Hi, we need a three-pole fuse disconnector with a lever on the front, for panel builders who refit older 400 V distribution cabinets. An electrician isolates a feeder, looks in to see that all three poles are open, then changes the fuses. That happens rarely and always without load: 100 A, 50 Hz, IEC 60947-3 category AC-20B, indoors in a closed cabinet. We'll make 4,000 a year.

The cabinets won't change. On the back wall there are four M8 bolts on 230 x 330 mm. The front panel is 355 mm from the wall, give or take 10, with two M8 holes 90 mm apart, one above the other, and a 15 x 60 mm slot between them. Their middle is 174 mm left of the wall bolts' middle and 37 mm below it. Cables have M8 lugs, poles 85 mm apart, 55 to 62 mm off the wall. The fuse links are 125 mm long with 15 x 6 mm blades, and need 80 mm between their contacts. Wiring runs behind the panel, so apart from whatever joins the lever to the switch, stay within 200 mm of the wall. One person holds it up while starting the bolts, so 6 kg at most without fuses.

Lever up is on, down is off, and off must stay off if someone knocks it. I want 30 mm of visible air in each pole. At rest the handle may stand out 70 mm from the panel, with 20 mm behind the grip for fingers. It should close with under 200 N even when the contacts have gone dry, take 250 N at either end of its travel, and take 150 N at mid-grip against a welded contact without anything staying bent. We're a switchgear shop, mostly sheet metal and welding. The toolroom has no time for dies for small flat parts that occur only once per unit, and assembly is by hand at a bench.

---

## What the cabinet decides

The switch sits on the wall and the lever on a panel 355 mm away and 174 mm to the left. The two need an adjustable connection. Switching is off-load, so there is no arc chute, and the closed cabinet keeps fingers out. For a fuse change it is open, with the top jaws and supply lugs still live, so a clear cover of 2 mm polycarbonate stands before and beside them. The blades pass through slots 8 mm wide, narrower than a finger, and a lip reaches back under the jaws. With its screws and nuts the cover adds 0.1 kg. It has yet to be proven in the heating test.

Three load cases size the parts:

- **Closing:** I estimate 75 N on the grip with greased contacts and 150 N with dry ones.
- **Leaning on the handle at a stop:** 250 N.
- **One pole welded:** 150 N at mid-grip, 138 mm from the pivot.

## Three poles, one lever

| Choice | Option | At the brief's limits | Verdict |
|---|---|---|---|
| Break | Sliding bridge, two jaws a pole | Six jaws to enter instead of three: about 300 N dry, limit 200 | Loses |
| Break | Hinged knife blade, one jaw a pole | About 150 N dry | Chosen |
| Drive | Rod straight to the end of the blades' crossbar | 1.6 kN acts 89 mm outside the last pole: 1,400 MPa in a 10 mm insulating rod | Loses |
| Drive | Steel shaft behind the blades, with cranks | The overhang is carried in steel | Chosen |
| Swing | 150 degrees | Handle stands out 74 mm, limit 70 | Loses |
| Swing | 170 degrees | 18 mm for fingers, need 20 | Loses |
| Swing | 160 degrees | 60 mm out, 26 mm for fingers | Chosen |

Each pole has three insulators in line. The top one carries the jaw and supply terminal, the middle one the hinge post and upper fuse clip, and the bottom one the lower clip and load terminal. Insulators 42 mm high on a plate 15 mm deep put the terminal pads 57 to 59 mm off the wall.

## From handle to blades

A crank pin sits 20 mm from the lever's pivot. As the handle goes down, it drives a rod and yoke toward the wall. The yoke bolt moves 34 mm and turns the shaft 60 degrees. Two inner cranks push the crossbar forward through links, and the blades swing out 50 degrees.

The outer crank works beside the plate, because the yoke's tail comes within 6 mm of the wall, behind the plate's front face.

At "off" the crank is 26 degrees past line with the rod, so a push on the blades cannot lift the handle. The first 50 degrees of lift do not close the blades. A 6 mm ball under an estimated 80 N also drops into a hole in the lever's disc at both ends.

Two nuts on the M10 rod set its length. About 18 mm of thread remains for a deeper cabinet, and there is more for a shallower one.

## If a pole is welded

- **Rod:** 150 N x 138 mm / 13.2 mm = 1.6 kN. The crank is 41 degrees short of dead centre here. Nearer to it, the thrust would climb.
- **Shaft, 14 mm:** 1.57 kN x 47.5 mm of overhang / 269 mm³ = 277 MPa, or 300 MPa with torsion. A 12 mm shaft would see 440 MPa in bending alone, above S355's yield.
- **Crossbar rod, 10 mm:** the links carry 1.2 kN. If it all goes through one pair of links to an outer pole 42.5 mm away, that is 51 Nm / 98 mm³ = 520 MPa. With a steel rod, less than 5 mm of moulded spindle would part the live lugs from metal that leads to the lever, so the rod is pultruded glass fibre.

## Carrying 100 A

My limit is 3.5 A/mm². The blade is 20 x 3 mm and carries 2.2 at its rivet holes. The contacts stay within the limit even with the whole M5 hole taken from their 20 mm tab: (20 − 5.5) x 2 = 29 mm², or 3.4. The 9 mm lug hole leaves 22 mm², or 4.5, but there the cable lug lies on the copper and shares the current.

Copper is a poor spring, so a steel wire ring presses the leaves of each jaw and fuse clip. In the jaw I aim for 70 N a leaf: 70 x 23 mm / 1.53 mm³ = 1,050 MPa in 2.5 mm wire. Flared leaves and a bevelled blade edge let a blade enter 2.5 mm off centre.

The hinge has disc springs set by a sleeve's length, so the fitter's torque does not change the contact force.

## Pieces and how they are made

| Pieces | Material | Process | What it asks |
|---|---|---|---|
| Plate | DC01, 2 mm, zinc | Blank, draw, pierce | Inner radii of 4 mm at the rim and 2 mm at the ribs, sloped rib walls |
| Insulators, spindles | BMC | Compression moulding | Draft, cored walls |
| Jaws, posts, clips | Copper ETP, 2 mm, tinned | Progressive die | Bend radius of one thickness |
| Blades | Copper ETP, tinned | Blanking, ground bevels | Plain outline |
| Lugs | DC01 | Stamping | Collar drawn from the sheet |
| Links, inner cranks, brackets, discs, cheeks | S235 | Stamping | Sound webs round holes |
| Outer crank, drive base | S235 | Laser | Flat outline, no die |
| Hook link, lever arm | S355 | Laser | The same |
| Yoke | S355 strip | Bending | One radius throughout |
| Ring springs | Spring steel | Wire bending | Formed tighter than they sit |
| Detent spring | Spring steel | Coiling | 6.5 mm outside, for the boss's 6.8 mm bore |
| Shaft | S355 bar | Sawing, staking | Stock diameter |
| Crossbar rod | Pultruded GRP | Sawing | Stock diameter |
| Sleeves; boss | 11SMnPb30; S235 | Turning | The boss must weld |
| Grip | TPE | Injection moulding | Hollow, drafted |
| Cover | Clear polycarbonate, 2 mm | Routing, hot bending | Inner radii of 3 mm, notched corners |
| Labels | PET | Die cutting | Plain outline |

Flat steel parts that occur once are laser-cut, and those that repeat get dies.

Bought parts are screws, nuts, washers, disc springs, rivets, the M10 rod, crank pin, ball and set screw.

## Order at the bench

1. Press 25 nuts into the plate and screw on the insulators.
2. Fit the contacts, with their screws driven from behind through slots in the plate. Line up each pole on a gauge bar, tighten, and hook in the ring springs.
3. Rivet each blade between two lugs with its spindle shut in.
4. Slide the inner cranks on the shaft and stake its nibs. Add the left bracket and outer crank, weld and paint.
5. Rivet on the links and thread the crossbar rod through links and poles.
6. Slip on the right bracket, mount this on the plate and bolt the hinges, middle pole first, while the driver can still pass through an outer pole's empty hinge hole.
7. Build the drive, join yoke and crank, and set the rod nuts so that the blades seat as the lever reaches its stop. In the cabinet the yoke, 32 mm wide, and the 16 mm nuts come off the rod so that the rod can pass through the panel's slot, and the nuts are set again. The cover is screwed on last, once the supply lugs are connected.

## Verdicts

| Target | Result |
|---|---|
| Wall and panel bolts, 85 mm pitch | Met |
| Panel at 355 ± 10 mm | Met |
| Terminals 55 to 62 mm off the wall, for M8 lugs | Met, 57 to 59, with 9 mm holes |
| Fuse links | Met: clips 80 mm apart, formed to 5 mm for 6 mm blades |
| Within 200 mm of the wall | Met: 175 as the blades pass their widest, 172 at rest |
| 6 kg | Met, 5.4 with the cover. A 3 mm plate would add 0.75 kg and break it |
| 30 mm of air | Met, about 40 |
| Handle 70 mm out, 20 mm for fingers | Met, 60 and 26 |
| Off stays off | Met by geometry |
| Under 200 N dry | To be tested; estimate 150 |
| 250 N on the stops | Met by calculation: 250 x 84 / 272 = 77 MPa where the arm enters the grip, and 1.47 kN on 3.3 x 6 mm of stop face = 74 MPa |
| 150 N against a weld | To be tested: the shaft at 300 MPa stays below yield, but the left bracket at about 225 is too near S235's 235 for an estimate and needs a gusset or thicker steel. The crossbar rod, plate and copper contacts are unproven; the rod's 520 MPa must be set against its maker's bending strength |
| IEC 60947-3: heating, insulation, short circuit | To be tested |

These weak spots remain:

- Against a welded pole the shaft reaches its nominal yield at about 175 N, so 250 N is safe only on the stops.
- If the blades are blocked while closing, I estimate that the plate gives way at about 200 N. This stays open: the plate needs a backing strip at the left bracket's screws.
- Closing on dry contacts may leave the left bracket and plate set by about 0.6 mm. The rod nuts can take that up, but ordinary closing must not bend anything, so bracket and plate have to be stiffened as above before release.
- The clips do not grip fuses with 3 mm blades.
- There is no padlock. The buyer has yet to say whether he needs one.
- The cover stops a slipping hand, not a finger pushed in on purpose. It is open above for the cables, for 28 mm behind its flanks, beside the feet, and behind its lip, for 25 mm in front of the insulators and 67 mm between them, where the links move. I must ask the buyer whether that is enough; if not, the gaps have to be narrowed.

design.py (build123d, millimetres) builds the pieces and their assembly, and ends with product, the parts list, where each made piece names the folder of its shop programs. Its other words: bodies: what moves as one, the first standing still; joins: how the copies of a body hold; joints: a tree, each at 0 in the pose drawn; stops: copies that meet at the end of a range; loops: pins that close a linkage; followers: pushed along until they touch; springs: their two ends; order: each copy with the way it comes from, and how far; show: about six seconds of the product at work; stands: false if it is held, hung or bolted down; mounted: what a wall, door or bench holds; in_place: wound, tied or threaded where it sits; yearly: how many are made in a year; spec: the ratings, loads, sizes and flows of such a product; tools: tool points with their payload. Part 1 of 2:

FILE: design.py
"""Open three-pole fuse disconnector, 100 A, 400 V, with a left-hand front lever drive."""
from math import acos, atan2, cos, degrees, hypot, radians, sin, sqrt, tan

from build123d import *


# Plate; heights count from its middle
PLATE_W, PLATE_H, PLATE_D, PLATE_T = 255, 355, 15, 2  # thickness
PLATE_CORNER, PLATE_BEND = 14, 4
MOUNT_W, MOUNT_H = 230, 330
M5_HOLE, M6_HOLE, M8_HOLE, M10_HOLE = 5.5, 6.6, 9, 10.5  # ISO 273
PITCH = 85
POLES, GAPS = (-PITCH, 0, PITCH), (-PITCH / 2, PITCH / 2)
TOP_ROW, MIDDLE_ROW, BOTTOM_ROW = ROWS = 117, 18, -99
SPARE_ROW, ROW_HOLE = -137, 7
CLINCH_HOLE, CLINCH_SHANK, CLINCH_D, CLINCH_H = 8.7, 0.9, 11, 4  # M6 self-clinching nuts
RIB_L, RIB_W, RIB_D, RIB_SLOPE = 324, 25, 4, 40
RIB_SLOT_W, RIB_SLOTS = 12, ((-155, -85), (0, 53), (100, 152))  # ends under the insulators
WINDOW_W, WINDOW = 19, (70, 114)
LABEL_W, LABEL_H, LABEL_T, LABEL_ROW = 51, 27, 0.1, -46

# Insulator
BLOCK_W, BLOCK_L, BLOCK_H, BLOCK_WALL = 34, 40, 42, 6
EAR_SPAN, EAR_H, EAR_CORNER, EAR_HOLES = 66, 20, 4, 50
EAR_POCKET, EAR_POCKET_D, EAR_POCKETS = 9, 14, (47, 22)
STUD_Y = 6
KEY_W, KEY_H, KEY_CORNER = 10.5, 2, 1.5  # a rib under each contact keys it in the insulator's groove
DRAFT, BORE_DRAFT = 1, 0.6

# Contacts; places count from the middle of the insulator's top
COPPER_T, COPPER_BEND = 2, 2
CONTACT_W, CONTACT_H, WALL_H, SHOULDER_ANGLE = 28, 47, 9, 35
LEAF_W, LEAF_CORNER, LIP_H = 20, 4, 42
FLARE_L, FLARE_ANGLE = 6, 25  # a wider mouth, to catch a blade that comes 2.5 aside
JAW_Y, HINGE_Y = -2, 13
FUSE_SPAN = 80  # between the clips, as on an NH1 base (IEC 60269-2), for a PPN-33 link: 125 long, blades 15 x 6
CLIP_GAP = 5  # as formed for 6 mm blades; the ring closes an empty clip to 4.2
STOP_H, STOP_W, STOP_L, STOP_Y = 27, 4, 5, 4.5  # tabs lanced from the leaves, on which the fuse's blade seats
CLIP_Y = BOTTOM_ROW + LEAF_W + FUSE_SPAN - MIDDLE_ROW
TAB_W, TAB_HOLE_Y = 20, 30  # pad for an M8 cable lug
JAW_TAB_CORNER, CLIP_TAB_CORNER, CLIP_NOSE, WAIST_R, WAIST_W = 9, 6, 15, 8, 18
JAW_KEY, POST_KEY, CLIP_KEY = (-8.5, 17), (-17, 17), (-17, 11.5)  # ends of the ribs
RING_WIRE, RING_W, RING_H, RING_BEND = 2.5, 26, 23, 7
RING_HOLE, RING_HOLE_AT = 5, 7
RING_SEAT, RING_SEAT_HOLE = 4, 2  # coined seats for the ring's ends

# Blade and crossbar
BLADE_T, BLADE_W, BLADE_REACH, BLADE_CORNER = 3, 20, 95, 2
BEVEL_W, BEVEL_D = 3, 1  # on both faces of the entering edge
HINGE_SLEEVE, HINGE_BORE = 8, 6.2
LEAF_OUT, PRESS_H = BLADE_T / 2 + COPPER_T, CONTACT_H - BLADE_W / 2
LUG_T, LUG_R, LUG_CORNER, LUG_BORE, LUG_COLLAR = 1.5, 15, 6, 20, 2.5
LUG_RIVET, LUG_RIVETS = 4, (Vector(-22, 8), Vector(-22, -8))
FLANGE_D, STEM_D, FIN_W, CAP_H, CAP_R, CAP_TIP = 27, 14, 4, 12, 13, 2
BAR_AT = Vector(26, 32)  # from the hinge, across and along the blade
BAR_D, BAR_L = 10, 180  # glass-fibre rod through all three spindles
PLAY, CLOSE = 0.2, 0.1

# Shaft, cranks and links
SHAFT_D, SHAFT_LEFT, SHAFT_RIGHT, BEARING_D = 14, -178, 135, 14.5
BRACKET_T, BRACKET_W, BRACKET_FOOT, BRACKET_CORNER = 3, 40, 25, 5
BRACKET_X, BRACKET_SCREW_X, BRACKET_SCREWS = 128, 110, 26
DENT_D, DENT_DEPTH, NIB_L, NIB_W, NIB_H = 8, 0.8, 2, 5, 1.5
NIB_X = BRACKET_X - BRACKET_T - 2 * PLAY
HUB_R = 13
INNER_T, INNER_THROW, INNER_NOSE, INNER_NOSE_R = 3, 31, 34, 7
OUTER_T, OUTER_THROW, OUTER_EYE_R, OUTER_ON = 4, 34, 11, -60  # set so that the yoke's tail stays 6 off the wall
LINK_T, LINK_W, LINK_L, LINK_RIVET = 2, 18, 84, 5
LINK_STACK = INNER_T + 2 * (PLAY + LINK_T)
SPINDLE_L = (PITCH - LINK_STACK) / 2 - PLAY

# Cover over the live jaws and supply lugs; depths count from the plate's front
COVER_T, COVER_BEND, COVER_W, COVER_OUT = 2, 3, 211, 105
COVER_LOW, COVER_TOP, COVER_LIP_W, COVER_LIP_L = 100, 195, 200, 38  # the lip ends in front of the links
COVER_SLOT_W, COVER_SLOT_L = 8, 32
COVER_REST = 28  # the flanks end 2 above the insulator screws; only the feet reach the plate
COVER_FOOT_X, COVER_FOOT_W, COVER_SCREW_X, COVER_SCREW_Y = 121, 14, 115, 146

# Yoke and rod; lengths count from the yoke bolt
DRIVE_X = -174
YOKE_T, YOKE_BEND, YOKE_W, YOKE_TAIL, YOKE_L, YOKE_BOX = 2.5, 4, 25, 11, 219, 32
JOGGLE_AT, JOGGLE_ANGLE, SPREAD_AT, SPREAD_ANGLE = 66, 20, 138, 35
YOKE_RIVET, YOKE_RIVET_AT = 4, 103
ROD_D, ROD_L, ROD_LAP = 10, 100, 12
HOOK_T, HOOK_L, HOOK_W, HOOK_NECK = 5, 68, 17, 10
HOOK_STEP, HOOK_CORNER = 38, 4

# Drive
PANEL = 355  # from the wall to the cabinet's front panel
BASE_W, BASE_H, BASE_T, BASE_CORNER, BASE_HOLES, BASE_SLOT = 30, 110, 3, 4, 90, 58
SMALL_HOLE, SMALL_HOLE_AT = 5, (9.5, -37)
CHEEK_T, CHEEK_R, CHEEK_GAP, CHEEK_HOLE, STAND_OFF = 3, 33, 12.8, 8.3, 17
PIVOT_D = 8
SLEEVE_D = 11  # lever and outer crank turn on sleeves that the M8 bolts clamp
DISC_T, DISC_R = 3, 32.5
CRANK_PIN_D, CRANK_PIN_L, CRANK_THROW, JIG_HOLE = 6, 12, 20, 5
CRANK_ANGLE = 142  # 26 past dead centre at "off"; 41 short of it at "on", which limits the thrust on seized blades
SWING, HANDLE_R = 160, 180
PARK = (180 - SWING) / 2
ARM_T, ARM_W, ARM_ROOT, ARM_HUB_R, STOP_R = 6, 24, 14, 10, 36.5
TANG_W, TANG_L, TANG_LEAD, TANG_TIGHT = 16.5, 70, 2, 0.6
BARB_H, BARB_L, BARBS_AT = 0.8, 6, (30, 40, 50)
GRIP_L, GRIP_NECK, GRIP_D, GRIP_TIP, GRIP_NOSE, GRIP_EDGE = 84, 21, 28, 15, 28, 1.5
GRIP_MOUTH, GRIP_MOUTH_L, GRIP_CORE, GRIP_FLOOR = 17, 8, 14.5, 7  # depths
GRIP_RIB = 2.5  # a rib bears on each face of the tang
BOSS_D, BOSS_L, BOSS_CHAMFER, BOSS_BORE, BOSS_THREAD, BOSS_THREAD_L = 14, 20, 1, 6.8, 8, 11
BALL_D, DETENT_R, DETENT_HOLE, PLUG_L = 6, 23.5, 3.5, 8  # greased ball detent in the boss
SPRING_D, SPRING_WIRE, SPRING_COILS, SPRING_FREE = 6.5, 1.2, 5, 14  # presses with 80 N

# Bought fasteners: (across flats or head, height)
HEX_NUT = {5: (8, 4.7), 6: (10, 5.2), 8: (13, 6.8), 10: (16, 8.4)}
LOCK_RING = {6: (9.4, 7), 8: (12.2, 9.2)}
PAN_HEAD = {5: (9.5, 3.7), 6: (12, 4.6)}
RIVET_WALL = {4: 0.5, 5: 0.75}
WASHER = {5: (5.3, 10), 6: (6.4, 12), 8: (8.4, 16)}  # bore, outside
WASHER_T, WAVE_T, DOME_H = 1.6, 0.5, 0.8  # wave washers pressed flat
DOME_D, DOME_BORE, DOME_T = 16, 8.2, 0.6


def polar(radius, angle):
    return Vector(radius * cos(radians(angle)), radius * sin(radians(angle)))


def lean(length):
    return length * tan(radians(BORE_DRAFT))


def heading(way):
    return degrees(atan2(way.Y, way.X))


def turn_at(before, corner, after):
    return (heading(after - corner) - heading(corner - before) + 180) % 360 - 180


def crank_angle(centre, throw, far, link, hand):
    """Where a crank points when its link reaches the far point."""
    span = (far - centre).length
    return heading(far - centre) + hand * degrees(acos((throw**2 + span**2 - link**2) / (2 * throw * span)))


# The linkage, seen from the left: (out from the wall, height). Handle raised, "on":
SEAT = PLATE_D + BLOCK_H
HINGE = Vector(SEAT + PRESS_H, MIDDLE_ROW + HINGE_Y)
SHAFT, PIVOT = Vector(38, 75), Vector(PANEL + BASE_T + STAND_OFF, -37)
INNER_ON = crank_angle(SHAFT, INNER_THROW, HINGE + BAR_AT, LINK_L, 1)
ROD_SPAN = (PIVOT + polar(CRANK_THROW, CRANK_ANGLE + SWING) - SHAFT - polar(OUTER_THROW, OUTER_ON)).length
HOOK_AT = ROD_SPAN - HOOK_L
CRANK_PIN = PIVOT + polar(CRANK_THROW, CRANK_ANGLE)
OUTER_ANGLE = crank_angle(SHAFT, OUTER_THROW, CRANK_PIN, ROD_SPAN, -1)
YOKE_BOLT = SHAFT + polar(OUTER_THROW, OUTER_ANGLE)
ROD_ANGLE = heading(CRANK_PIN - YOKE_BOLT)
INNER_ANGLE = INNER_ON + OUTER_ANGLE - OUTER_ON
KNEE = SHAFT + polar(INNER_THROW, INNER_ANGLE)
BAR_ANGLE = crank_angle(HINGE, BAR_AT.length, KNEE, LINK_L, -1)
CROSSBAR, BLADE_ANGLE = HINGE + polar(BAR_AT.length, BAR_ANGLE), BAR_ANGLE - heading(BAR_AT)
DETENT = PIVOT + Vector(0, DETENT_R)
CHEEK_OUT = CHEEK_GAP / 2 + CHEEK_T
BALL_X = DRIVE_X - ARM_T / 2 - DISC_T - sqrt(BALL_D**2 - DETENT_HOLE**2) / 2
PLUG_X = DRIVE_X - CHEEK_OUT - BOSS_L
SPRING_X = BALL_X - sqrt(BALL_D**2 - (SPRING_D - 2 * SPRING_WIRE) ** 2) / 2
SPRING_L = SPRING_X - PLUG_X - PLUG_L
MIDDLE_Z = HANDLE_R * cos(radians(PARK)) + (GRIP_TIP / 2 - GRIP_EDGE) * sin(radians(PARK)) - PIVOT.Y

UP = (Align.CENTER, Align.CENTER, Align.MIN)
DOWN = (Align.CENTER, Align.CENTER, Align.MAX)


def wrapped(*rounds):
    """The shape of a band drawn tight round circles (x, y, radius), given anticlockwise."""
    with BuildSketch() as shape:
        touches = []
        for (x1, y1, r1), (x2, y2, r2) in zip(rounds, rounds[1:] + rounds[:1]):
            normal = degrees(atan2(y2 - y1, x2 - x1) - acos((r1 - r2) / hypot(x2 - x1, y2 - y1)))
            touches += [Vector(x1, y1) + polar(r1, normal), Vector(x2, y2) + polar(r2, normal)]
            with Locations((x1, y1)):
                Circle(r1)
        Polygon(*touches, align=None)
    return shape.sketch


def folded(half, thickness, radius):
    """The section of a symmetric folded strip, from the corners of one half of its middle line."""
    line = [Vector(-p.X, p.Y) for p in reversed(half)] + half
    ways = [heading(b - a) for a, b in zip(line, line[1:])]
    turns = [0, *map(turn_at, line, line[1:], line[2:]), 0]
    mitres = [polar(thickness / 2 / cos(radians(turn / 2)), way + turn / 2 + 90) for way, turn in zip(ways[:1] + ways, turns)]
    with BuildSketch() as section:
        Polygon(*[p - m for p, m in zip(line, mitres)], *[p + m for p, m in zip(line, mitres)][::-1], align=None)
        for corner, mitre, turn in zip(line[1:-1], mitres[1:], turns[1:]):
            inward = mitre if turn > 0 else -mitre
            fillet(section.vertices().sort_by_distance(corner + inward)[0], radius)
            fillet(section.vertices().sort_by_distance(corner - inward)[0], radius + thickness)
    return section.sketch


def tray(inset):
    """All that lies behind the plate's front face (inset 0) or its back face (inset one thickness)."""
    with BuildPart() as form:
        with BuildSketch():
            RectangleRounded(PLATE_W - 2 * inset, PLATE_H - 2 * inset, PLATE_CORNER - inset)
        extrude(amount=PLATE_D - inset)
        fillet(form.edges().group_by(Axis.Z)[-1], PLATE_BEND + PLATE_T - inset)
        wider = 2 * inset * tan(radians(RIB_SLOPE / 2))
        with BuildSketch(Plane.XY.offset(PLATE_D - inset)):
            with GridLocations(PITCH, 0, 3, 1):
                SlotOverall(RIB_L + wider, RIB_W + wider, rotation=90)
        extrude(amount=-RIB_D, mode=Mode.SUBTRACT)
        walls = form.faces(Select.LAST).filter_by(lambda f: abs(f.normal_at().Z) < 0.01)
        draft(walls, Plane.XY.offset(PLATE_D - inset), 90 - RIB_SLOPE)
        flats = form.faces().filter_by(Plane.XY).group_by(Axis.Z)
        fillet([e for rim in flats[-1][0].inner_wires() for e in rim.edges()], PLATE_BEND - inset)
        fillet(form.faces().filter_by(Plane.XY).group_by(Axis.Z)[1].edges(), PLATE_BEND - PLATE_T + inset)
    return form.part


EAR_SCREWS = [(x + side * EAR_HOLES / 2, row) for row in ROWS for x in POLES for side in (-1, 1)]
FOOT_SCREWS = [(side * BRACKET_SCREW_X, SHAFT.Y + end * BRACKET_SCREWS / 2) for side in (-1, 1) for end in (-1, 1)]
*SPARE_HOLES, EARTH = [(x, SPARE_ROW) for x, row in EAR_SCREWS if row == BOTTOM_ROW]
COVER_SCREWS = [(side * COVER_SCREW_X, COVER_SCREW_Y) for side in (-1, 1)]
PLATE_NUTS = EAR_SCREWS + FOOT_SCREWS + COVER_SCREWS + [EARTH]  # the last takes the M6 screw of the earth lead
PLATE_HOLES = {
    M8_HOLE: [(side * MOUNT_W / 2, end * MOUNT_H / 2) for side in (-1, 1) for end in (-1, 1)],  # M8 wall bolts
    ROW_HOLE: SPARE_HOLES,
    CLINCH_HOLE: PLATE_NUTS,
}
PLATE_SLOTS = [(x, RIB_SLOT_W, *ends) for x in POLES for ends in RIB_SLOTS] + [(x, WINDOW_W, *WINDOW) for x in GAPS]


def make_plate():
    with BuildPart() as plate:
        add(tray(0))
        add(tray(PLATE_T), mode=Mode.SUBTRACT)
        with BuildSketch():
            for d, places in PLATE_HOLES.items():
                with Locations(*places):
                    Circle(d / 2)
            for x, width, low, high in PLATE_SLOTS:
                with Locations((x, (low + high) / 2)):
                    RectangleRounded(width, high - low, PLATE_T)
        extrude(amount=PLATE_D, mode=Mode.SUBTRACT)
    return plate.part


def make_label():
    with BuildPart() as label:
        with BuildSketch():
            RectangleRounded(LABEL_W, LABEL_H, 1)
        extrude(amount=LABEL_T)
    return label.part


def make_cover():
    """Front, flanks with feet, and a lip under the jaws; the blades swing through its slots."""
    flank, corner = (COVER_W - COVER_T) / 2, COVER_LOW + COVER_BEND + COVER_T
    with BuildPart() as cover:
        with BuildSketch(Plane.XZ.offset(-(corner + COVER_TOP) / 2)):
            add(folded([Vector(flank, COVER_OUT - COVER_T / 2), Vector(flank, COVER_T / 2), Vector(COVER_FOOT_X, COVER_T / 2)], COVER_T, COVER_BEND))
        extrude(amount=(COVER_TOP - corner) / 2, both=True)
        with Locations((0, COVER_SCREW_Y)), GridLocations(0, PLATE_W + COVER_FOOT_W, 1, 2):
            Box(PLATE_W, PLATE_W, 2 * COVER_REST, mode=Mode.SUBTRACT)
        with BuildSketch(Plane.YZ) as lip:
            with Locations((COVER_LOW, COVER_OUT)):
                Rectangle(COVER_BEND + 2 * COVER_T, COVER_LIP_L, align=(Align.MIN, Align.MAX))
            with Locations((COVER_LOW + COVER_T, COVER_OUT - COVER_T)):
                Rectangle(COVER_LIP_L, COVER_LIP_L, align=(Align.MIN, Align.MAX), mode=Mode.SUBTRACT)
            fillet(lip.vertices().sort_by_distance((COVER_LOW + COVER_T, COVER_OUT - COVER_T))[0], COVER_BEND)
            fillet(lip.vertices().sort_by_distance((COVER_LOW, COVER_OUT))[0], COVER_BEND + COVER_T)
        extrude(amount=COVER_LIP_W / 2, both=True)
        with BuildSketch():
            with Locations(*[(x, COVER_LOW) for x in POLES]):
                SlotOverall(2 * COVER_SLOT_L, COVER_SLOT_W, rotation=90)
            with Locations(*COVER_SCREWS):
                Circle(M6_HOLE / 2)
        extrude(amount=COVER_OUT, mode=Mode.SUBTRACT)
    return cover.part


def make_insulator():
    with BuildPart() as insulator:
        with BuildSketch():
            RectangleRounded(EAR_SPAN, BLOCK_L, EAR_CORNER)
        extrude(amount=EAR_H, taper=DRAFT)
        with BuildSketch():
            Rectangle(BLOCK_W, BLOCK_L)
        extrude(amount=BLOCK_H, taper=DRAFT)
        # A deep well keeps the live screw head away from the plate
        with BuildSketch():
            RectangleRounded(BLOCK_W - 2 * BLOCK_WALL, BLOCK_L - 2 * BLOCK_WALL, EAR_CORNER)
        extrude(amount=BLOCK_H - KEY_H - BLOCK_WALL, taper=DRAFT, mode=Mode.SUBTRACT)
        with BuildSketch():
            with GridLocations(*EAR_POCKETS, 2, 2):
                RectangleRounded(EAR_POCKET, EAR_POCKET, EAR_CORNER / 2)
        extrude(amount=EAR_POCKET_D, taper=DRAFT, mode=Mode.SUBTRACT)
        with BuildSketch():
            with GridLocations(EAR_HOLES, 0, 2, 1):
                Circle(ROW_HOLE / 2)
        extrude(amount=EAR_H, taper=BORE_DRAFT, mode=Mode.SUBTRACT)
        with Locations((0, STUD_Y)):
            Hole(M5_HOLE / 2)
        with BuildSketch(Plane.XZ):
            with Locations((0, BLOCK_H - KEY_H / 2)):
                Trapezoid(KEY_W + PLAY + 2 * KEY_H, KEY_H, 45, rotation=180)
        extrude(amount=BLOCK_L / 2, both=True, mode=Mode.SUBTRACT)
    return insulator.part


def leaf_line(gap, flared):
    """Corners of a leaf's middle line: floor, wall, shoulder, tip."""
    wall, leaf = (CONTACT_W - COPPER_T) / 2, (gap + COPPER_T) / 2
    neck = WALL_H + (wall - leaf) / tan(radians(SHOULDER_ANGLE))
    lip = Vector(leaf, LIP_H)
    tip = [lip, lip + polar(FLARE_L, 90 - FLARE_ANGLE)] if flared else [Vector(leaf, CONTACT_H)]
    return [Vector(wall, COPPER_T / 2), Vector(wall, WALL_H), Vector(leaf, neck), *tip]


def leaves(gap, flared=True, stops=False):
    """Two leaves on their floor: flared and pierced for a ring spring, or straight for the hinge sleeve."""
    line = leaf_line(gap, flared)
    with BuildPart() as pair:
        with BuildSketch(Plane.XZ):
            add(folded(line, COPPER_T, COPPER_BEND))
        extrude(amount=LEAF_W / 2, both=True)
        fillet(pair.edges().filter_by(lambda e: abs(e.length - COPPER_T) < 0.01).group_by(Axis.Z)[-1], LEAF_CORNER)
        if flared:
            eye = line[1] + polar(RING_HOLE_AT, 90 + SHOULDER_ANGLE)
            with Locations(*[Location((s * eye.X, 0, eye.Y), (0, s * (90 - SHOULDER_ANGLE), 0)) for s in (-1, 1)]):
                Cylinder(RING_HOLE / 2, 2 * COPPER_T, mode=Mode.SUBTRACT)
            with Locations(*[Location((s * (gap / 2 + COPPER_T), 0, PRESS_H), (0, s * 90, 0)) for s in (-1, 1)]):
                CounterSinkHole(RING_SEAT_HOLE / 2, RING_SEAT / 2, COPPER_T, 90)
        else:
            with Locations(Location((0, 0, PRESS_H), (0, 90, 0))):
                Hole((HINGE_SLEEVE + PLAY) / 2)
        if stops:
            with PolarLocations(0, 2), Locations((line[2].X, STOP_Y, STOP_H - COPPER_T / 2)):
                Box(COPPER_T, STOP_W, STOP_L, align=UP, mode=Mode.SUBTRACT)
                with Locations((COPPER_T / 2, 0)):
                    Box(STOP_L + COPPER_T / 2, STOP_W, COPPER_T, align=(Align.MAX, Align.CENTER, Align.CENTER))
    return pair.part


def key_rib(low, high):
    with BuildPart() as rib:
        with BuildSketch():
            with Locations((0, (low + high) / 2)):
                RectangleRounded(KEY_W + 2 * KEY_H, high - low + 2 * KEY_H, KEY_CORNER + KEY_H)
        extrude(amount=-KEY_H, taper=45)
    return rib.part


def contact(floor, key, *pairs):
    """A floor with its leaves, its embossed rib and the hole for the contact screw."""
    with BuildPart() as body:
        extrude(floor, COPPER_T)
        add(pairs)
        add(key_rib(*key))
        add(Pos(0, 0, COPPER_T) * key_rib(*key), mode=Mode.SUBTRACT)
        with Locations((0, STUD_Y)):
            Hole(M5_HOLE / 2, KEY_H + COPPER_T)
    return body.part


def make_jaw():
    """As formed and as spread by the blade; the ring closes an empty jaw to 1.6."""
    with BuildSketch() as floor:
        Rectangle(TAB_W, TAB_HOLE_Y + TAB_W / 2, align=(Align.CENTER, Align.MIN))
        fillet(floor.vertices().group_by(Axis.Y)[-1], JAW_TAB_CORNER)
        with Locations((0, TAB_HOLE_Y)):
            Circle(M8_HOLE / 2, mode=Mode.SUBTRACT)
    return contact(floor.sketch, JAW_KEY, Pos(0, JAW_Y) * leaves(BLADE_T))


def make_hinge_post():
    with BuildSketch() as floor:
        with Locations((0, (HINGE_Y + CLIP_Y) / 2)):
            Rectangle(TAB_W, HINGE_Y - CLIP_Y)
            with GridLocations(WAIST_W + 2 * WAIST_R, 0, 2, 1):
                Circle(WAIST_R, mode=Mode.SUBTRACT)
    return contact(floor.sketch, POST_KEY, Pos(0, HINGE_Y) * leaves(BLADE_T, flared=False), Pos(0, CLIP_Y) * leaves(CLIP_GAP, stops=True))


def make_fuse_clip():
    with BuildSketch() as floor:
        with Locations((0, CLIP_NOSE)):
            RectangleRounded(TAB_W, CLIP_NOSE + TAB_HOLE_Y + TAB_W / 2, CLIP_TAB_CORNER, align=(Align.CENTER, Align.MAX))
        with Locations((0, -TAB_HOLE_Y)):
            Circle(M8_HOLE / 2, mode=Mode.SUBTRACT)
    return contact(floor.sketch, CLIP_KEY, leaves(CLIP_GAP, stops=True))


def ring_end(gap):
    """From the middle of a contact to where the wire's end seats in a leaf."""
    return gap / 2 + COPPER_T - (RING_SEAT - RING_WIRE) / 2


def open_ring(gap):
    """It passes through both leaves, and its ends press on their outer faces."""
    end, flank = ring_end(gap), RING_W / 2
    with BuildPart() as ring:
        with BuildLine(Plane.XZ):
            FilletPolyline((end, 0), (flank, 0), (flank, -RING_H), (-flank, -RING_H), (-flank, 0), (-end, 0), radius=RING_BEND)
        with BuildSketch(Plane.YZ.offset(end)):
            Circle(RING_WIRE / 2)
        sweep()
    return ring.part


def make_ring_spring():
    return open_ring(CLIP_GAP)


def make_jaw_spring():
    return open_ring(BLADE_T)


def blade_outline():
    with BuildSketch() as outline:
        Rectangle(BLADE_W, BLADE_REACH, align=(Align.CENTER, Align.MIN))
        fillet(outline.vertices().group_by(Axis.Y)[-1], BLADE_CORNER)
        Circle(BLADE_W / 2)
        Circle((HINGE_SLEEVE + PLAY) / 2, mode=Mode.SUBTRACT)
        with Locations(*[BAR_AT + p for p in LUG_RIVETS]):
            Circle((LUG_RIVET + CLOSE) / 2, mode=Mode.SUBTRACT)
    return outline.sketch


def make_blade():
    edge = -BLADE_W / 2
    with BuildPart() as blade:
        extrude(blade_outline(), BLADE_T)
        with BuildSketch(Plane.XZ):
            Polygon((edge, 0), (edge + BEVEL_W, 0), (edge, BEVEL_D), align=None)
            Polygon((edge, BLADE_T), (edge, BLADE_T - BEVEL_D), (edge + BEVEL_W, BLADE_T), align=None)
        extrude(amount=BLADE_REACH, both=True, mode=Mode.SUBTRACT)
    return blade.part


def make_lug():
    with BuildPart() as lug:
        with BuildSketch():
            add(wrapped((0, 0, LUG_R), *[(p.X, p.Y, LUG_CORNER) for p in LUG_RIVETS]))
        extrude(amount=LUG_T)
        Cylinder((LUG_BORE + LUG_T) / 2, LUG_T + LUG_COLLAR, align=UP)
        Hole(LUG_BORE / 2)
        with Locations(*LUG_RIVETS):
            Hole((LUG_RIVET + CLOSE) / 2)
    return lug.part


SEAT_R, SEAT_L = (LUG_BORE - PLAY) / 2, BLADE_T / 2 + LUG_T + LUG_COLLAR


def spindle_flange():
    """Between the lugs, its tongue stands on the blade's edge and keeps the spindle from turning."""
    with BuildSketch() as flange:
        Circle(FLANGE_D / 2)
        Rectangle(BAR_AT.X - BLADE_W / 2 - PLAY, LUG_BORE, align=(Align.MAX, Align.CENTER))
    return flange.sketch


def half_spindle():
    """Flange, seat for a lug, and a finned stem."""
    with BuildPart() as half:
        extrude(spindle_flange(), BLADE_T / 2)
        Cone(SEAT_R, SEAT_R - lean(SEAT_L), SEAT_L, align=UP)
        Cone(STEM_D / 2 + lean(SPINDLE_L), STEM_D / 2, SPINDLE_L, align=UP)
        for turn in (0, 90):
            with BuildSketch(Plane.XY.offset(SEAT_L)):
                Rectangle(2 * SEAT_R - 1, FIN_W + 1, rotation=turn)
            with BuildSketch(Plane.XY.offset(SPINDLE_L)):
                Rectangle(STEM_D + 0.5, FIN_W, rotation=turn)
            loft()
    return half.part


def spindle_core(floor):
    """The bore fits the rod under the lugs and widens outward, so that the stem carries no bending."""
    depth, radius = SPINDLE_L - floor, (BAR_D + PLAY) / 2
    with BuildPart() as core:
        with Locations((0, 0, floor)):
            Cone(radius, radius + lean(depth), depth, align=UP)
    return core.part


def make_middle_spindle():
    with BuildPart() as spindle:
        add(half_spindle())
        add(spindle_core(0), mode=Mode.SUBTRACT)
        mirror(about=Plane.XY)
    return spindle.part


def make_end_spindle():
    with BuildPart() as spindle:
        add(half_spindle())
        extrude(spindle_flange(), -BLADE_T / 2)
        with BuildSketch(Plane.XZ):
            with BuildLine():
                tip, rim = (CAP_TIP / 2, -SEAT_L - CAP_H), (SEAT_R - lean(SEAT_L), -SEAT_L)
                Polyline(tip, (0, tip[1]), (0, 0), (SEAT_R, 0), rim)
                RadiusArc(rim, tip, CAP_R)
            make_face()
        revolve()
        add(spindle_core(-SEAT_L), mode=Mode.SUBTRACT)
    return spindle.part


def make_crossbar_rod():
    with BuildPart() as rod:
        Cylinder(BAR_D / 2, BAR_L)
    return rod.part


def make_shaft():
    with BuildPart() as shaft:
        with BuildSketch(Plane.YZ.offset(SHAFT_LEFT)):
            Circle(SHAFT_D / 2)
        extrude(amount=SHAFT_RIGHT - SHAFT_LEFT)
        # Nibs, staked up from round dents, locate it between the brackets
        with Locations(Rot(0, 0, 0), Rot(180, 0, 0)):
            with Locations((0, 0, SHAFT_D / 2 - DENT_DEPTH)), GridLocations(2 * (NIB_X - NIB_L) - DENT_D + 1, 0, 2, 1):
                Cylinder(DENT_D / 2, SHAFT_D, align=UP, mode=Mode.SUBTRACT)
            with GridLocations(2 * NIB_X - NIB_L, 0, 2, 1):
                Box(NIB_L, NIB_W, SHAFT_D / 2 + NIB_H, align=UP)
    return shaft.part


def make_bracket():
    """The foot runs to -x from the outer face of the upright."""
    with BuildPart() as bracket:
        with BuildSketch(Plane.XZ) as angle:
            Rectangle(BRACKET_FOOT, SHAFT.X - PLATE_D, align=(Align.MAX, Align.MIN))
            with Locations((-BRACKET_T, BRACKET_T)):
                Rectangle(BRACKET_FOOT, SHAFT.X, align=(Align.MAX, Align.MIN), mode=Mode.SUBTRACT)
            fillet(angle.vertices().sort_by_distance((-BRACKET_T, BRACKET_T))[0], BRACKET_T)
            fillet(angle.vertices().sort_by_distance((0, 0))[0], 2 * BRACKET_T)
        extrude(amount=BRACKET_W / 2, both=True)
        fillet(bracket.edges().filter_by(Axis.Z).group_by(Axis.X)[0], BRACKET_CORNER)
        upright = Plane.YZ.shift_origin((0, 0, SHAFT.X - PLATE_D))
        with BuildSketch(upright):
            Circle(BRACKET_W / 2)
            split(bisect_by=Plane.ZX)
        extrude(amount=-BRACKET_T)
        with Locations(upright):
            Hole(BEARING_D / 2)
        with Locations((BRACKET_SCREW_X - BRACKET_X, 0)), GridLocations(0, BRACKET_SCREWS, 1, 2):
            Hole(M6_HOLE / 2)
    return bracket.part


def make_inner_crank():
    with BuildPart() as crank:
        extrude(wrapped((0, 0, HUB_R), (INNER_NOSE, 0, INNER_NOSE_R)), INNER_T)
        Hole((SHAFT_D + PLAY) / 2)
        with Locations((INNER_THROW, 0)):
            Hole((LINK_RIVET + PLAY) / 2)
    return crank.part


def make_outer_crank():
    with BuildPart() as crank:
        extrude(wrapped((0, 0, HUB_R), (OUTER_THROW, 0, OUTER_EYE_R)), OUTER_T)
        Hole((SHAFT_D + PLAY) / 2)
        with Locations((OUTER_THROW, 0)):
            Hole((SLEEVE_D + PLAY) / 2)
    return crank.part


def make_link():
    with BuildPart() as link:
        with BuildSketch():
            SlotCenterPoint((LINK_L / 2, 0), (LINK_L, 0), LINK_W)
        extrude(amount=LINK_T)
        Hole((LINK_RIVET + PLAY) / 2)
        with Locations((LINK_L, 0)):
            Hole((BAR_D + PLAY) / 2)
    return link.part


def yoke_line():
    """Corners of one leg's middle line: box, closed waist, fork."""
    box, waist, fork = (YOKE_BOX - YOKE_T) / 2, (YOKE_T + CLOSE) / 2, (OUTER_T + YOKE_T) / 2 + PLAY
    return [Vector(box, YOKE_L - YOKE_T / 2), Vector(box, SPREAD_AT + (box - waist) / tan(radians(SPREAD_ANGLE))),
            Vector(waist, SPREAD_AT), Vector(waist, JOGGLE_AT + (fork - waist) / tan(radians(JOGGLE_ANGLE))),
            Vector(fork, JOGGLE_AT), Vector(fork, -YOKE_TAIL)]


def make_yoke():
    with BuildPart() as yoke:
        with BuildSketch(Plane.ZX):
            add(folded(yoke_line(), YOKE_T, YOKE_BEND))
        extrude(amount=YOKE_W / 2, both=True)
        Hole((PIVOT_D + PLAY) / 2)
        with Locations((YOKE_RIVET_AT, 0)):
            Hole((YOKE_RIVET + CLOSE) / 2)
        with Locations(Plane.YZ.offset(YOKE_L)):
            Hole(M10_HOLE / 2, YOKE_T)
    return yoke.part


def make_hook_link():
    """Slotted for the rod at x = 0; the notch clears the lever's hub when the handle is raised."""
    half, neck = HOOK_W / 2, HOOK_NECK - HOOK_W / 2
    with BuildPart() as hook:
        with BuildSketch() as shape:
            Polygon((0, -half), (HOOK_L, -half), (HOOK_L, neck), (HOOK_STEP + half - neck, neck), (HOOK_STEP, half), (0, half), align=None)
            with Locations((HOOK_L, 0)):
                Circle(half)
            fillet(shape.vertices().filter_by(lambda v: 1 < v.X < HOOK_L - 1), HOOK_CORNER)
            Rectangle(2 * ROD_LAP, ROD_D + PLAY, mode=Mode.SUBTRACT)
        extrude(amount=HOOK_T)
        with Locations((HOOK_L, 0)):
            Hole((CRANK_PIN_D + PLAY) / 2)
    return hook.part


def make_drive_base():
    with BuildPart() as base:
        with BuildSketch():
            RectangleRounded(BASE_W, BASE_H, BASE_CORNER)
            Rectangle(CHEEK_GAP, BASE_SLOT, mode=Mode.SUBTRACT)
        extrude(amount=BASE_T)
        with GridLocations(0, BASE_HOLES, 1, 2):  # M8 bolts to the cabinet's front panel
            Hole(M8_HOLE / 2)
        with Locations(SMALL_HOLE_AT):  # for an earthing screw
            Hole(SMALL_HOLE / 2)
    return base.part


def make_cheek():
    with BuildPart() as cheek:
        with BuildSketch():
            with BuildLine():
                Polyline((0, CHEEK_R), (-STAND_OFF, CHEEK_R), (-STAND_OFF, -CHEEK_R), (0, -CHEEK_R))
                CenterArc((0, 0), CHEEK_R, -90, 180)
            make_face()
        extrude(amount=CHEEK_T)
        Hole(CHEEK_HOLE / 2)
        with Locations((0, DETENT_R)):
            Hole((BALL_D + PLAY) / 2)
    return cheek.part


def make_disc():
    with BuildPart() as disc:
        Cylinder(DISC_R, DISC_T, align=UP)
        Hole((SLEEVE_D + PLAY) / 2)
        with Locations(polar(CRANK_THROW, CRANK_ANGLE)):
            Hole((CRANK_PIN_D + PLAY) / 2)
        with Locations((-CRANK_THROW, 0)):  # pins here and in the pivot hole line up discs and arm for welding
            Hole(JIG_HOLE / 2)
        with Locations(polar(DETENT_R, 90), polar(DETENT_R, 90 - SWING)):
            Hole(DETENT_HOLE / 2)
    return disc.part


def make_lever_arm():
    with BuildPart() as arm:
        with BuildSketch() as shape:
            # The root lies between the discs; its two flanks stop on the drive base
            Circle(STOP_R)
            for reach, angle in ((STAND_OFF, 180 - PARK), (STAND_OFF, PARK), (-ARM_ROOT, 90)):
                split(bisect_by=Plane(polar(reach, angle), z_dir=polar(-1, angle)))
            Rectangle(2 * ARM_HUB_R, ARM_ROOT, align=(Align.CENTER, Align.MAX))
            Circle(ARM_HUB_R)
            with Locations((0, -ARM_ROOT)):
                Rectangle(ARM_W, HANDLE_R - GRIP_L - ARM_ROOT, align=(Align.CENTER, Align.MAX))
                Rectangle(TANG_W, HANDLE_R - GRIP_L + TANG_L - ARM_ROOT, align=(Align.CENTER, Align.MAX))
            chamfer(shape.vertices().group_by(Axis.Y)[0], TANG_LEAD)
            with Locations(*[(0, GRIP_L - HANDLE_R - depth) for depth in BARBS_AT]):
                Polygon((TANG_W / 2 + BARB_H, 0), (-TANG_W / 2 - BARB_H, 0), (-TANG_W / 2, -BARB_L), (TANG_W / 2, -BARB_L), align=None)
        extrude(amount=ARM_T)
        Hole((SLEEVE_D + PLAY) / 2)
    return arm.part


def make_grip():
    with BuildPart() as grip:
        with BuildSketch(Plane.XZ):
            Polygon((0, 0), (GRIP_NECK / 2, 0), (GRIP_D / 2, GRIP_L - GRIP_NOSE), (GRIP_TIP / 2, GRIP_L), (0, GRIP_L), align=None)
        revolve()
        fillet(grip.edges().group_by(Axis.Z)[-1], GRIP_EDGE)
        for d, depth in ((GRIP_MOUTH, GRIP_MOUTH_L), (GRIP_CORE, GRIP_L - GRIP_FLOOR)):
            Cone(d / 2, d / 2 - lean(depth), depth, align=UP, mode=Mode.SUBTRACT)
        with Locations((0, 0, GRIP_MOUTH_L)):
            Box(GRIP_CORE, GRIP_RIB, GRIP_L - GRIP_FLOOR - GRIP_MOUTH_L, align=UP)
        Box(ARM_T - TANG_TIGHT, TANG_W - TANG_TIGHT, TANG_L + 1, align=UP, mode=Mode.SUBTRACT)
    return grip.part


def make_boss():
    with BuildPart() as boss:
        Cylinder(BOSS_D / 2, BOSS_L, align=UP)
        chamfer(boss.edges().group_by(Axis.Z)[-1], BOSS_CHAMFER)
        with Locations((0, 0, BOSS_L)):
            CounterBoreHole(BOSS_BORE / 2, BOSS_THREAD / 2, BOSS_THREAD_L)
    return boss.part


def make_detent_spring():
    return washer(SPRING_D - 2 * SPRING_WIRE, SPRING_D, SPRING_L)


def make_hinge_sleeve():
    """The hinge nut is tightened on it, so its length sets the disc springs."""
    return washer(HINGE_BORE, HINGE_SLEEVE, 2 * (LEAF_OUT + DOME_H))


def make_pivot_sleeve():
    return washer(PIVOT_D + PLAY, SLEEVE_D, CHEEK_GAP)


def make_yoke_sleeve():
    return washer(PIVOT_D + PLAY, SLEEVE_D, OUTER_T + 2 * PLAY)


def washer(bore, outside, thickness):
    with BuildPart() as ring:
        Cylinder(outside / 2, thickness, align=UP)
        Hole(bore / 2)
    return ring.part


def domed_washer():
    """DIN 2093 disc spring, 1.05 high when free; set to this height it presses with 330 N."""
    with BuildPart() as dome:
        with BuildSketch(Plane.XZ):
            Polygon((DOME_BORE / 2, DOME_H - DOME_T), (DOME_D / 2, 0), (DOME_D / 2, DOME_T), (DOME_BORE / 2, DOME_H), align=None)
        revolve()
    return dome.part


def nut(d, locking=False):
    flats, height = HEX_NUT[d]
    with BuildPart() as body:
        with BuildSketch():
            RegularPolygon(flats / 2, 6, major_radius=False)
        extrude(amount=height)
        if locking:
            Cylinder(LOCK_RING[d][0] / 2, LOCK_RING[d][1], align=UP)
        Hole(d / 2)
    return body.part


def clinch_nut():
    with BuildPart() as body:
        Cylinder(CLINCH_D / 2, CLINCH_H, align=UP)
        Cylinder(CLINCH_HOLE / 2, CLINCH_SHANK, align=DOWN)
        Hole(3)
    return body.part


def hex_bolt(length):
    """ISO 4017, M8."""
    with BuildPart() as bolt:
        with BuildSketch():
            RegularPolygon(HEX_NUT[PIVOT_D][0] / 2, 6, major_radius=False)
        extrude(amount=5.3)
        Cylinder(PIVOT_D / 2, length, align=DOWN)
    return bolt.part


def pan_screw(d, length):
    """ISO 7045."""
    across, height = PAN_HEAD[d]
    with BuildPart() as screw:
        Cylinder(across / 2, height, align=UP)
        fillet(screw.edges().group_by(Axis.Z)[-1], height / 2)
        Cylinder(d / 2, length, align=DOWN)
    return screw.part


def slotted_screw(length):
    """ISO 1207, M6."""
    with BuildPart() as screw:
        Cylinder(5, 3.9, align=UP)
        fillet(screw.edges().group_by(Axis.Z)[-1], 1)
        with Locations((0, 0, 3.9)):
            Box(10, 1.6, 1.8, rotation=(0, 0, 45), align=DOWN, mode=Mode.SUBTRACT)
        Cylinder(3, length, align=DOWN)
    return screw.part


def rivet(d, grip):
    """DIN 7340 tubular rivet, as rolled over."""
    bore, rim = d / 2 - RIVET_WALL[d], 0.75 * d
    with BuildPart() as body:
        with BuildSketch(Plane.XZ):
            with BuildLine():
                Polyline((bore, 0), (bore, -grip / 2), (d / 2, -grip / 2), (d / 2, 0), (rim, 0))
                ThreePointArc((bore, 0), ((bore + rim) / 2, d / 5), (rim, 0))
            make_face()
        revolve()
        mirror(about=Plane.XY.offset(-grip / 2))
    return body.part


def pin(d, length, align=UP):
    with BuildPart() as body:
        Cylinder(d / 2, length, align=align)
        chamfer(body.edges().filter_by(GeomType.CIRCLE), 0.6)
    return body.part


def front(x, height, out):
    """A place whose z points out from the wall and whose y points up."""
    return Location((x, -out, MIDDLE_Z + height), (90, 0, 0))


def point(x, at):
    return [x, -at.X, MIDDLE_Z + at.Y]


def side(x, at, angle=0):
    """A place in the linkage whose z points to the left and whose x is raised by the angle."""
    return Location(Plane(point(x, at), x_dir=(0, -1, 0), z_dir=(-1, 0, 0))) * Rot(0, 0, angle)


def copies(name, *numbers):
    return [f"{name}-{n}" for n in numbers]


def every(name, count):
    return copies(name, *range(1, count + 1))

FLIP = Rot(180, 0, 0)
BLOCKS = [(x, row) for row in ROWS for x in POLES]
RINGS = [(x, row) for row in (MIDDLE_ROW + CLIP_Y, BOTTOM_ROW) for x in POLES]
EAR_SEATS = [front(x, row, PLATE_D + EAR_H + WASHER_T) for x, row in EAR_SCREWS]
FOOT_SEATS = [front(x, row, PLATE_D + BRACKET_T) for x, row in FOOT_SCREWS]
COVER_SEATS = [front(x, row, PLATE_D + COVER_T + WASHER_T) for x, row in COVER_SCREWS]
HINGES = [side(x, HINGE) * Rot(0 if x < 0 else 180, 0, 0) for x in POLES]  # z toward the screw's head
ROD = side(DRIVE_X, YOKE_BOLT, ROD_ANGLE)
DRIVE = side(DRIVE_X, PIVOT)
FORK_OUT = OUTER_T / 2 + PLAY + YOKE_T

if __name__ == "__main__":
    label, insulator, ring_spring = make_label(), make_insulator(), make_ring_spring()
    jaw, jaw_spring, hinge_post, fuse_clip = make_jaw(), make_jaw_spring(), make_hinge_post(), make_fuse_clip()
    blade, lug, end_spindle, link = make_blade(), make_lug(), make_end_spindle(), make_link()
    bracket, inner_crank, cheek, disc = make_bracket(), make_inner_crank(), make_cheek(), make_disc()
    assembly = Compound(children=[
        front(0, 0, 0) * make_plate(),  # Plate-1
        *[front(x, LABEL_ROW, PLATE_D) * label for x in GAPS],  # Label
        *[front(x, row, PLATE_D) * insulator for x, row in BLOCKS],  # Insulator
        *[front(x, row, PLATE_D + EAR_H) * washer(*WASHER[6], WASHER_T) for x, row in EAR_SCREWS],  # Insulator washer
        *[at * washer(*WASHER[6], WAVE_T) for at in EAR_SEATS + FOOT_SEATS + COVER_SEATS],  # Lock washer
        *[at * Pos(0, 0, WAVE_T) * slotted_screw(30) for at in EAR_SEATS],  # Insulator screw
        *[front(x, row, PLATE_D - PLATE_T) * FLIP * clinch_nut() for x, row in PLATE_NUTS],  # Plate nut
        *[front(x, TOP_ROW, SEAT) * jaw for x in POLES],  # Jaw
        *[front(x, MIDDLE_ROW, SEAT) * hinge_post for x in POLES],  # Hinge post
        *[front(x, BOTTOM_ROW, SEAT) * fuse_clip for x in POLES],  # Fuse clip
        *[front(x, row + STUD_Y, SEAT - KEY_H - BLOCK_WALL) * FLIP * pan_screw(5, 16) for x, row in BLOCKS],  # Contact screw
        *[front(x, row + STUD_Y, SEAT - KEY_H + COPPER_T) * washer(*WASHER[5], WAVE_T) for x, row in BLOCKS],  # Spring washer
        *[front(x, row + STUD_Y, SEAT - KEY_H + COPPER_T + WAVE_T) * nut(5) for x, row in BLOCKS],  # Contact nut
        *[front(x, row, HINGE.X) * ring_spring for x, row in RINGS],  # Ring spring
        *[front(x, TOP_ROW + JAW_Y, HINGE.X) * jaw_spring for x in POLES],  # Jaw spring
        *[side(x + BLADE_T / 2, HINGE, BLADE_ANGLE) * blade for x in POLES],  # Blade
        *[at * Pos(0, 0, -LEAF_OUT - DOME_H) * make_hinge_sleeve() for at in HINGES],  # Hinge sleeve
        *[at * turn * Pos(0, 0, LEAF_OUT) * domed_washer() for at in HINGES for turn in (Rot(), FLIP)],  # Domed washer
        *[at * turn * Pos(0, 0, LEAF_OUT + DOME_H) * washer(*WASHER[6], WASHER_T) for at in HINGES for turn in (Rot(), FLIP)],  # Hinge washer
        *[at * Pos(0, 0, LEAF_OUT + DOME_H + WASHER_T) * pan_screw(6, 20) for at in HINGES],  # Hinge screw
        *[at * FLIP * Pos(0, 0, LEAF_OUT + DOME_H + WASHER_T) * nut(6, locking=True) for at in HINGES],  # Hinge nut
        *[side(x, CROSSBAR, BLADE_ANGLE) * turn * Pos(0, 0, BLADE_T / 2) * lug for x in POLES for turn in (Rot(), FLIP)],  # Lug
        *[side(x - BLADE_T / 2 - LUG_T, CROSSBAR, BLADE_ANGLE) * Pos(p) * rivet(LUG_RIVET, BLADE_T + 2 * LUG_T) for x in POLES for p in LUG_RIVETS],  # Lug rivet
        side(-PITCH, CROSSBAR, BLADE_ANGLE) * FLIP * end_spindle,  # End spindle-1
        side(PITCH, CROSSBAR, BLADE_ANGLE) * end_spindle,  # End spindle-2
        side(0, CROSSBAR, BLADE_ANGLE) * make_middle_spindle(),  # Middle spindle-1
        side(0, CROSSBAR) * make_crossbar_rod(),  # Crossbar rod-1
        *[side(x, KNEE, heading(CROSSBAR - KNEE)) * turn * Pos(0, 0, INNER_T / 2 + PLAY) * link for x in GAPS for turn in (Rot(), FLIP)],  # Link
        *[side(x - LINK_STACK / 2, KNEE) * rivet(LINK_RIVET, LINK_STACK) for x in GAPS],  # Link rivet
        front(0, SHAFT.Y, SHAFT.X) * make_shaft(),  # Shaft-1
        front(-BRACKET_X, SHAFT.Y, PLATE_D) * Rot(0, 0, 180) * bracket,  # Bracket-1
        front(BRACKET_X, SHAFT.Y, PLATE_D) * bracket,  # Bracket-2
        *[at * Pos(0, 0, WAVE_T) * slotted_screw(12) for at in FOOT_SEATS],  # Bracket screw
        front(0, 0, PLATE_D) * make_cover(),  # Cover-1
        *[front(x, row, PLATE_D + COVER_T) * washer(*WASHER[6], WASHER_T) for x, row in COVER_SCREWS],  # Cover washer
        *[at * Pos(0, 0, WAVE_T) * slotted_screw(12) for at in COVER_SEATS],  # Cover screw
        *[side(x + INNER_T / 2, SHAFT, INNER_ANGLE) * inner_crank for x in GAPS],  # Inner crank
        side(DRIVE_X + OUTER_T / 2, SHAFT, OUTER_ANGLE) * make_outer_crank(),  # Outer crank-1
        ROD * make_yoke(),  # Yoke-1
        ROD * Pos(YOKE_RIVET_AT, 0, YOKE_T + CLOSE / 2) * rivet(YOKE_RIVET, 2 * YOKE_T + CLOSE),  # Yoke rivet-1
        ROD * Pos(0, 0, YOKE_T - FORK_OUT) * make_yoke_sleeve(),  # Yoke sleeve-1
        ROD * Pos(0, 0, FORK_OUT) * hex_bolt(30),  # Yoke bolt-1
        ROD * FLIP * Pos(0, 0, FORK_OUT) * washer(*WASHER[8], WASHER_T),  # Washer-1
        ROD * FLIP * Pos(0, 0, FORK_OUT + WASHER_T) * nut(PIVOT_D, locking=True),  # Lock nut-1
        *[ROD * Pos(x, 0) * Rot(0, 90, 0) * nut(ROD_D) for x in (YOKE_L - YOKE_T - HEX_NUT[ROD_D][1], YOKE_L)],  # Rod nut
        ROD * Pos(HOOK_AT + ROD_LAP, 0) * Rot(0, 90, 0) * pin(ROD_D, ROD_L, DOWN),  # Rod-1
        ROD * Pos(HOOK_AT, 0, -HOOK_T / 2) * make_hook_link(),  # Hook link-1
        front(DRIVE_X, PIVOT.Y, PIVOT.X - STAND_OFF - BASE_T) * make_drive_base(),  # Drive base-1
        *[DRIVE * Pos(0, 0, z) * cheek for z in (CHEEK_GAP / 2, -CHEEK_OUT)],  # Cheek
        *[DRIVE * Pos(0, 0, z) * disc for z in (ARM_T / 2, -ARM_T / 2 - DISC_T)],  # Disc
        DRIVE * Rot(0, 0, PARK) * Pos(0, 0, -ARM_T / 2) * make_lever_arm(),  # Lever arm-1
        DRIVE * Rot(0, 0, PARK) * Pos(0, GRIP_L - HANDLE_R) * Rot(90, 0, 90) * make_grip(),  # Grip-1
        side(DRIVE_X + CRANK_PIN_L / 2, CRANK_PIN) * pin(CRANK_PIN_D, CRANK_PIN_L),  # Crank pin-1
        DRIVE * Pos(0, 0, -CHEEK_GAP / 2) * make_pivot_sleeve(),  # Pivot sleeve-1
        DRIVE * FLIP * Pos(0, 0, CHEEK_OUT) * hex_bolt(35),  # Pivot bolt-1
        DRIVE * Pos(0, 0, CHEEK_OUT) * washer(*WASHER[8], WASHER_T),  # Washer-2
        DRIVE * Pos(0, 0, CHEEK_OUT + WASHER_T) * nut(PIVOT_D, locking=True),  # Lock nut-2
        side(DRIVE_X - CHEEK_OUT, DETENT) * make_boss(),  # Boss-1
        side(BALL_X, DETENT) * Sphere(BALL_D / 2),  # Ball-1
        side(SPRING_X, DETENT) * make_detent_spring(),  # Detent spring-1
        side(PLUG_X, DETENT) * pin(BOSS_THREAD, PLUG_L, DOWN),  # Set screw-1
    ])

S235, S355, DC01, COPPER = "mild steel S235", "structural steel S355", "steel DC01", "copper ETP"  # the copper is half hard
FREE_CUTTING, GRP = "free-cutting steel 11SMnPb30", "pultruded GRP"
ZINC, TIN, WHITE, GREY = "zinc steel", "tin", "#f0e6e2 plastic", "#8a8e93 paint"
LEFT, RIGHT, FRONT, BACK, ABOVE = [-1, 0, 0], [1, 0, 0], [0, -1, 0], [0, 1, 0], [0, 0, 1]
ALONG_ROD = Vector(0, -cos(radians(ROD_ANGLE)), sin(radians(ROD_ANGLE)))
ALONG_ARM = Vector(0, -sin(radians(PARK)), -cos(radians(PARK)))


def put(names, way, travel):
    return {"put": [names] if isinstance(names, str) else names, "from": list(way), "travel": travel}


def made(name, material, finish, **more):
    return {name: {"folder": name.lower().replace(" ", "_"), "material": material, "finish": finish, **more}}


def plated(name):
    return {"bought": name, "material": "steel", "finish": ZINC}


def tubular(size):
    return {**plated(f"DIN7340 {size} tubular rivet"), "set": True}


def slotted(length):
    return {**plated(f"ISO1207 M6x{length} slotted screw"),
            "threads": [{"male": True, "d": 6, "pitch": 1, "from": [0, 0, 0], "to": [0, 0, -length]}]}


def hinge(name, on, x, at, **more):
    return {"name": name, "type": "hinge", "on": on, "moves": name, "at": point(x, at), "axis": LEFT, **more}


def pole(n, spindle):
    """A blade with its spindle shut in between two riveted lugs."""
    return {"group": f"pole {n}", "steps": [
        {"put": [f"Lug-{2 * n}"]}, put(spindle, LEFT, 50), put(f"Blade-{n}", LEFT, 50), put(f"Lug-{2 * n - 1}", LEFT, 50),
        put(copies("Lug rivet", 2 * n - 1, 2 * n), LEFT, 20)]}


def hinge_set(n, head, tail):
    """The sleeve, disc springs, washers, screw and nut of one pole's hinge."""
    washers = [put(f"{name}-{copy}", way, 15) for name in ("Domed washer", "Hinge washer") for copy, way in ((2 * n - 1, head), (2 * n, tail))]
    return [put(f"Hinge sleeve-{n}", head, 15), *washers, put(f"Hinge screw-{n}", head, 30), put(f"Hinge nut-{n}", tail, 15)]


product = {
    "name": "Three-pole fuse disconnector with lever drive",
    "yearly": 4000,
    "pieces": {
        **made("Plate", DC01, ZINC), **made("Label", "PET", "#dcdcda plastic"),
        **made("Insulator", "BMC", WHITE), **made("Middle spindle", "BMC", WHITE), **made("End spindle", "BMC", WHITE),
        **made("Jaw", COPPER, TIN), **made("Hinge post", COPPER, TIN), **made("Fuse clip", COPPER, TIN), **made("Blade", COPPER, TIN),
        **made("Ring spring", "spring steel", ZINC), **made("Jaw spring", "spring steel", ZINC),
        **made("Detent spring", "spring steel", "blackened steel"), **made("Crossbar rod", GRP, "#d8d8c0 plastic"),
        **made("Hinge sleeve", FREE_CUTTING, ZINC), **made("Pivot sleeve", FREE_CUTTING, ZINC), **made("Yoke sleeve", FREE_CUTTING, ZINC),
        **made("Lug", DC01, ZINC), **made("Link", S235, ZINC), **made("Bracket", S235, GREY),
        **made("Shaft", S355, GREY, set=True), **made("Inner crank", S235, GREY), **made("Outer crank", S235, GREY),
        **made("Yoke", S355, ZINC), **made("Hook link", S355, ZINC), **made("Drive base", S235, ZINC),
        **made("Cheek", S235, ZINC), **made("Boss", S235, ZINC), **made("Disc", S235, ZINC),
        **made("Lever arm", S355, ZINC), **made("Grip", "TPE", "black plastic"),
        **made("Cover", "clear polycarbonate", "#dde8ec plastic"),
        "Insulator screw": slotted(30), "Bracket screw": slotted(12), "Cover screw": slotted(12),
        "Cover washer": {"bought": "ISO7089 M6"},
        "Insulator washer": {"bought": "ISO7089 M6"}, "Lock washer": {"bought": "DIN137 M6", "finish": ZINC}, "Plate nut": {"bought": "CLINCH M6"},
        "Contact screw": {"bought": "ISO7045 M5x16"}, "Spring washer": {"bought": "DIN137 M5"}, "Contact nut": {"bought": "ISO4032 M5"},
        "Hinge screw": {"bought": "ISO7045 M6x20"}, "Hinge washer": {"bought": "ISO7089 M6"}, "Hinge nut": {"bought": "ISO7040 M6"},
        "Domed washer": {"bought": "DIN2093 16x8.2x0.6 disc spring", "material": "spring steel", "finish": ZINC},
        "Lug rivet": tubular("4x0.5x9"), "Link rivet": tubular("5x0.75x11"),
        "Yoke rivet": tubular("4x0.5x8"),
        "Crank pin": {"bought": "ISO2338 6x12"},
        "Yoke bolt": {"bought": "ISO4017 M8x30"}, "Pivot bolt": {"bought": "ISO4017 M8x35"}, "Lock nut": {"bought": "ISO7040 M8"},
        "Washer": {"bought": "ISO7089 M8"}, "Rod": {"bought": "ROD M10x100"}, "Rod nut": {"bought": "ISO4032 M10"},
        "Ball": {"bought": "BALL 6"}, "Set screw": {"bought": "ISO4026 M8x8"},
    },
    "bodies": {
        "frame": ["Plate-1", "Drive base-1"],  # the cabinet joins these two
        # Crank pin and crossbar rod are only shut in and can turn in their seats
        "lever": ["Lever arm-1", *every("Disc", 2), "Grip-1", "Crank pin-1"],
        "rod": ["Hook link-1", "Rod-1", *every("Rod nut", 2), "Yoke-1", "Yoke rivet-1", "Yoke sleeve-1", "Yoke bolt-1", "Washer-1", "Lock nut-1"],
        "shaft": ["Shaft-1", "Outer crank-1", *every("Inner crank", 2)],
        "left links": ["Link-1", "Link-2", "Link rivet-1"],
        "right links": ["Link-3", "Link-4", "Link rivet-2"],
        "blades": [*every("Blade", 3), *every("Lug", 6), *every("Lug rivet", 6), "Middle spindle-1", *every("End spindle", 2),
                   "Crossbar rod-1"],
        "ball": ["Ball-1"],
    },
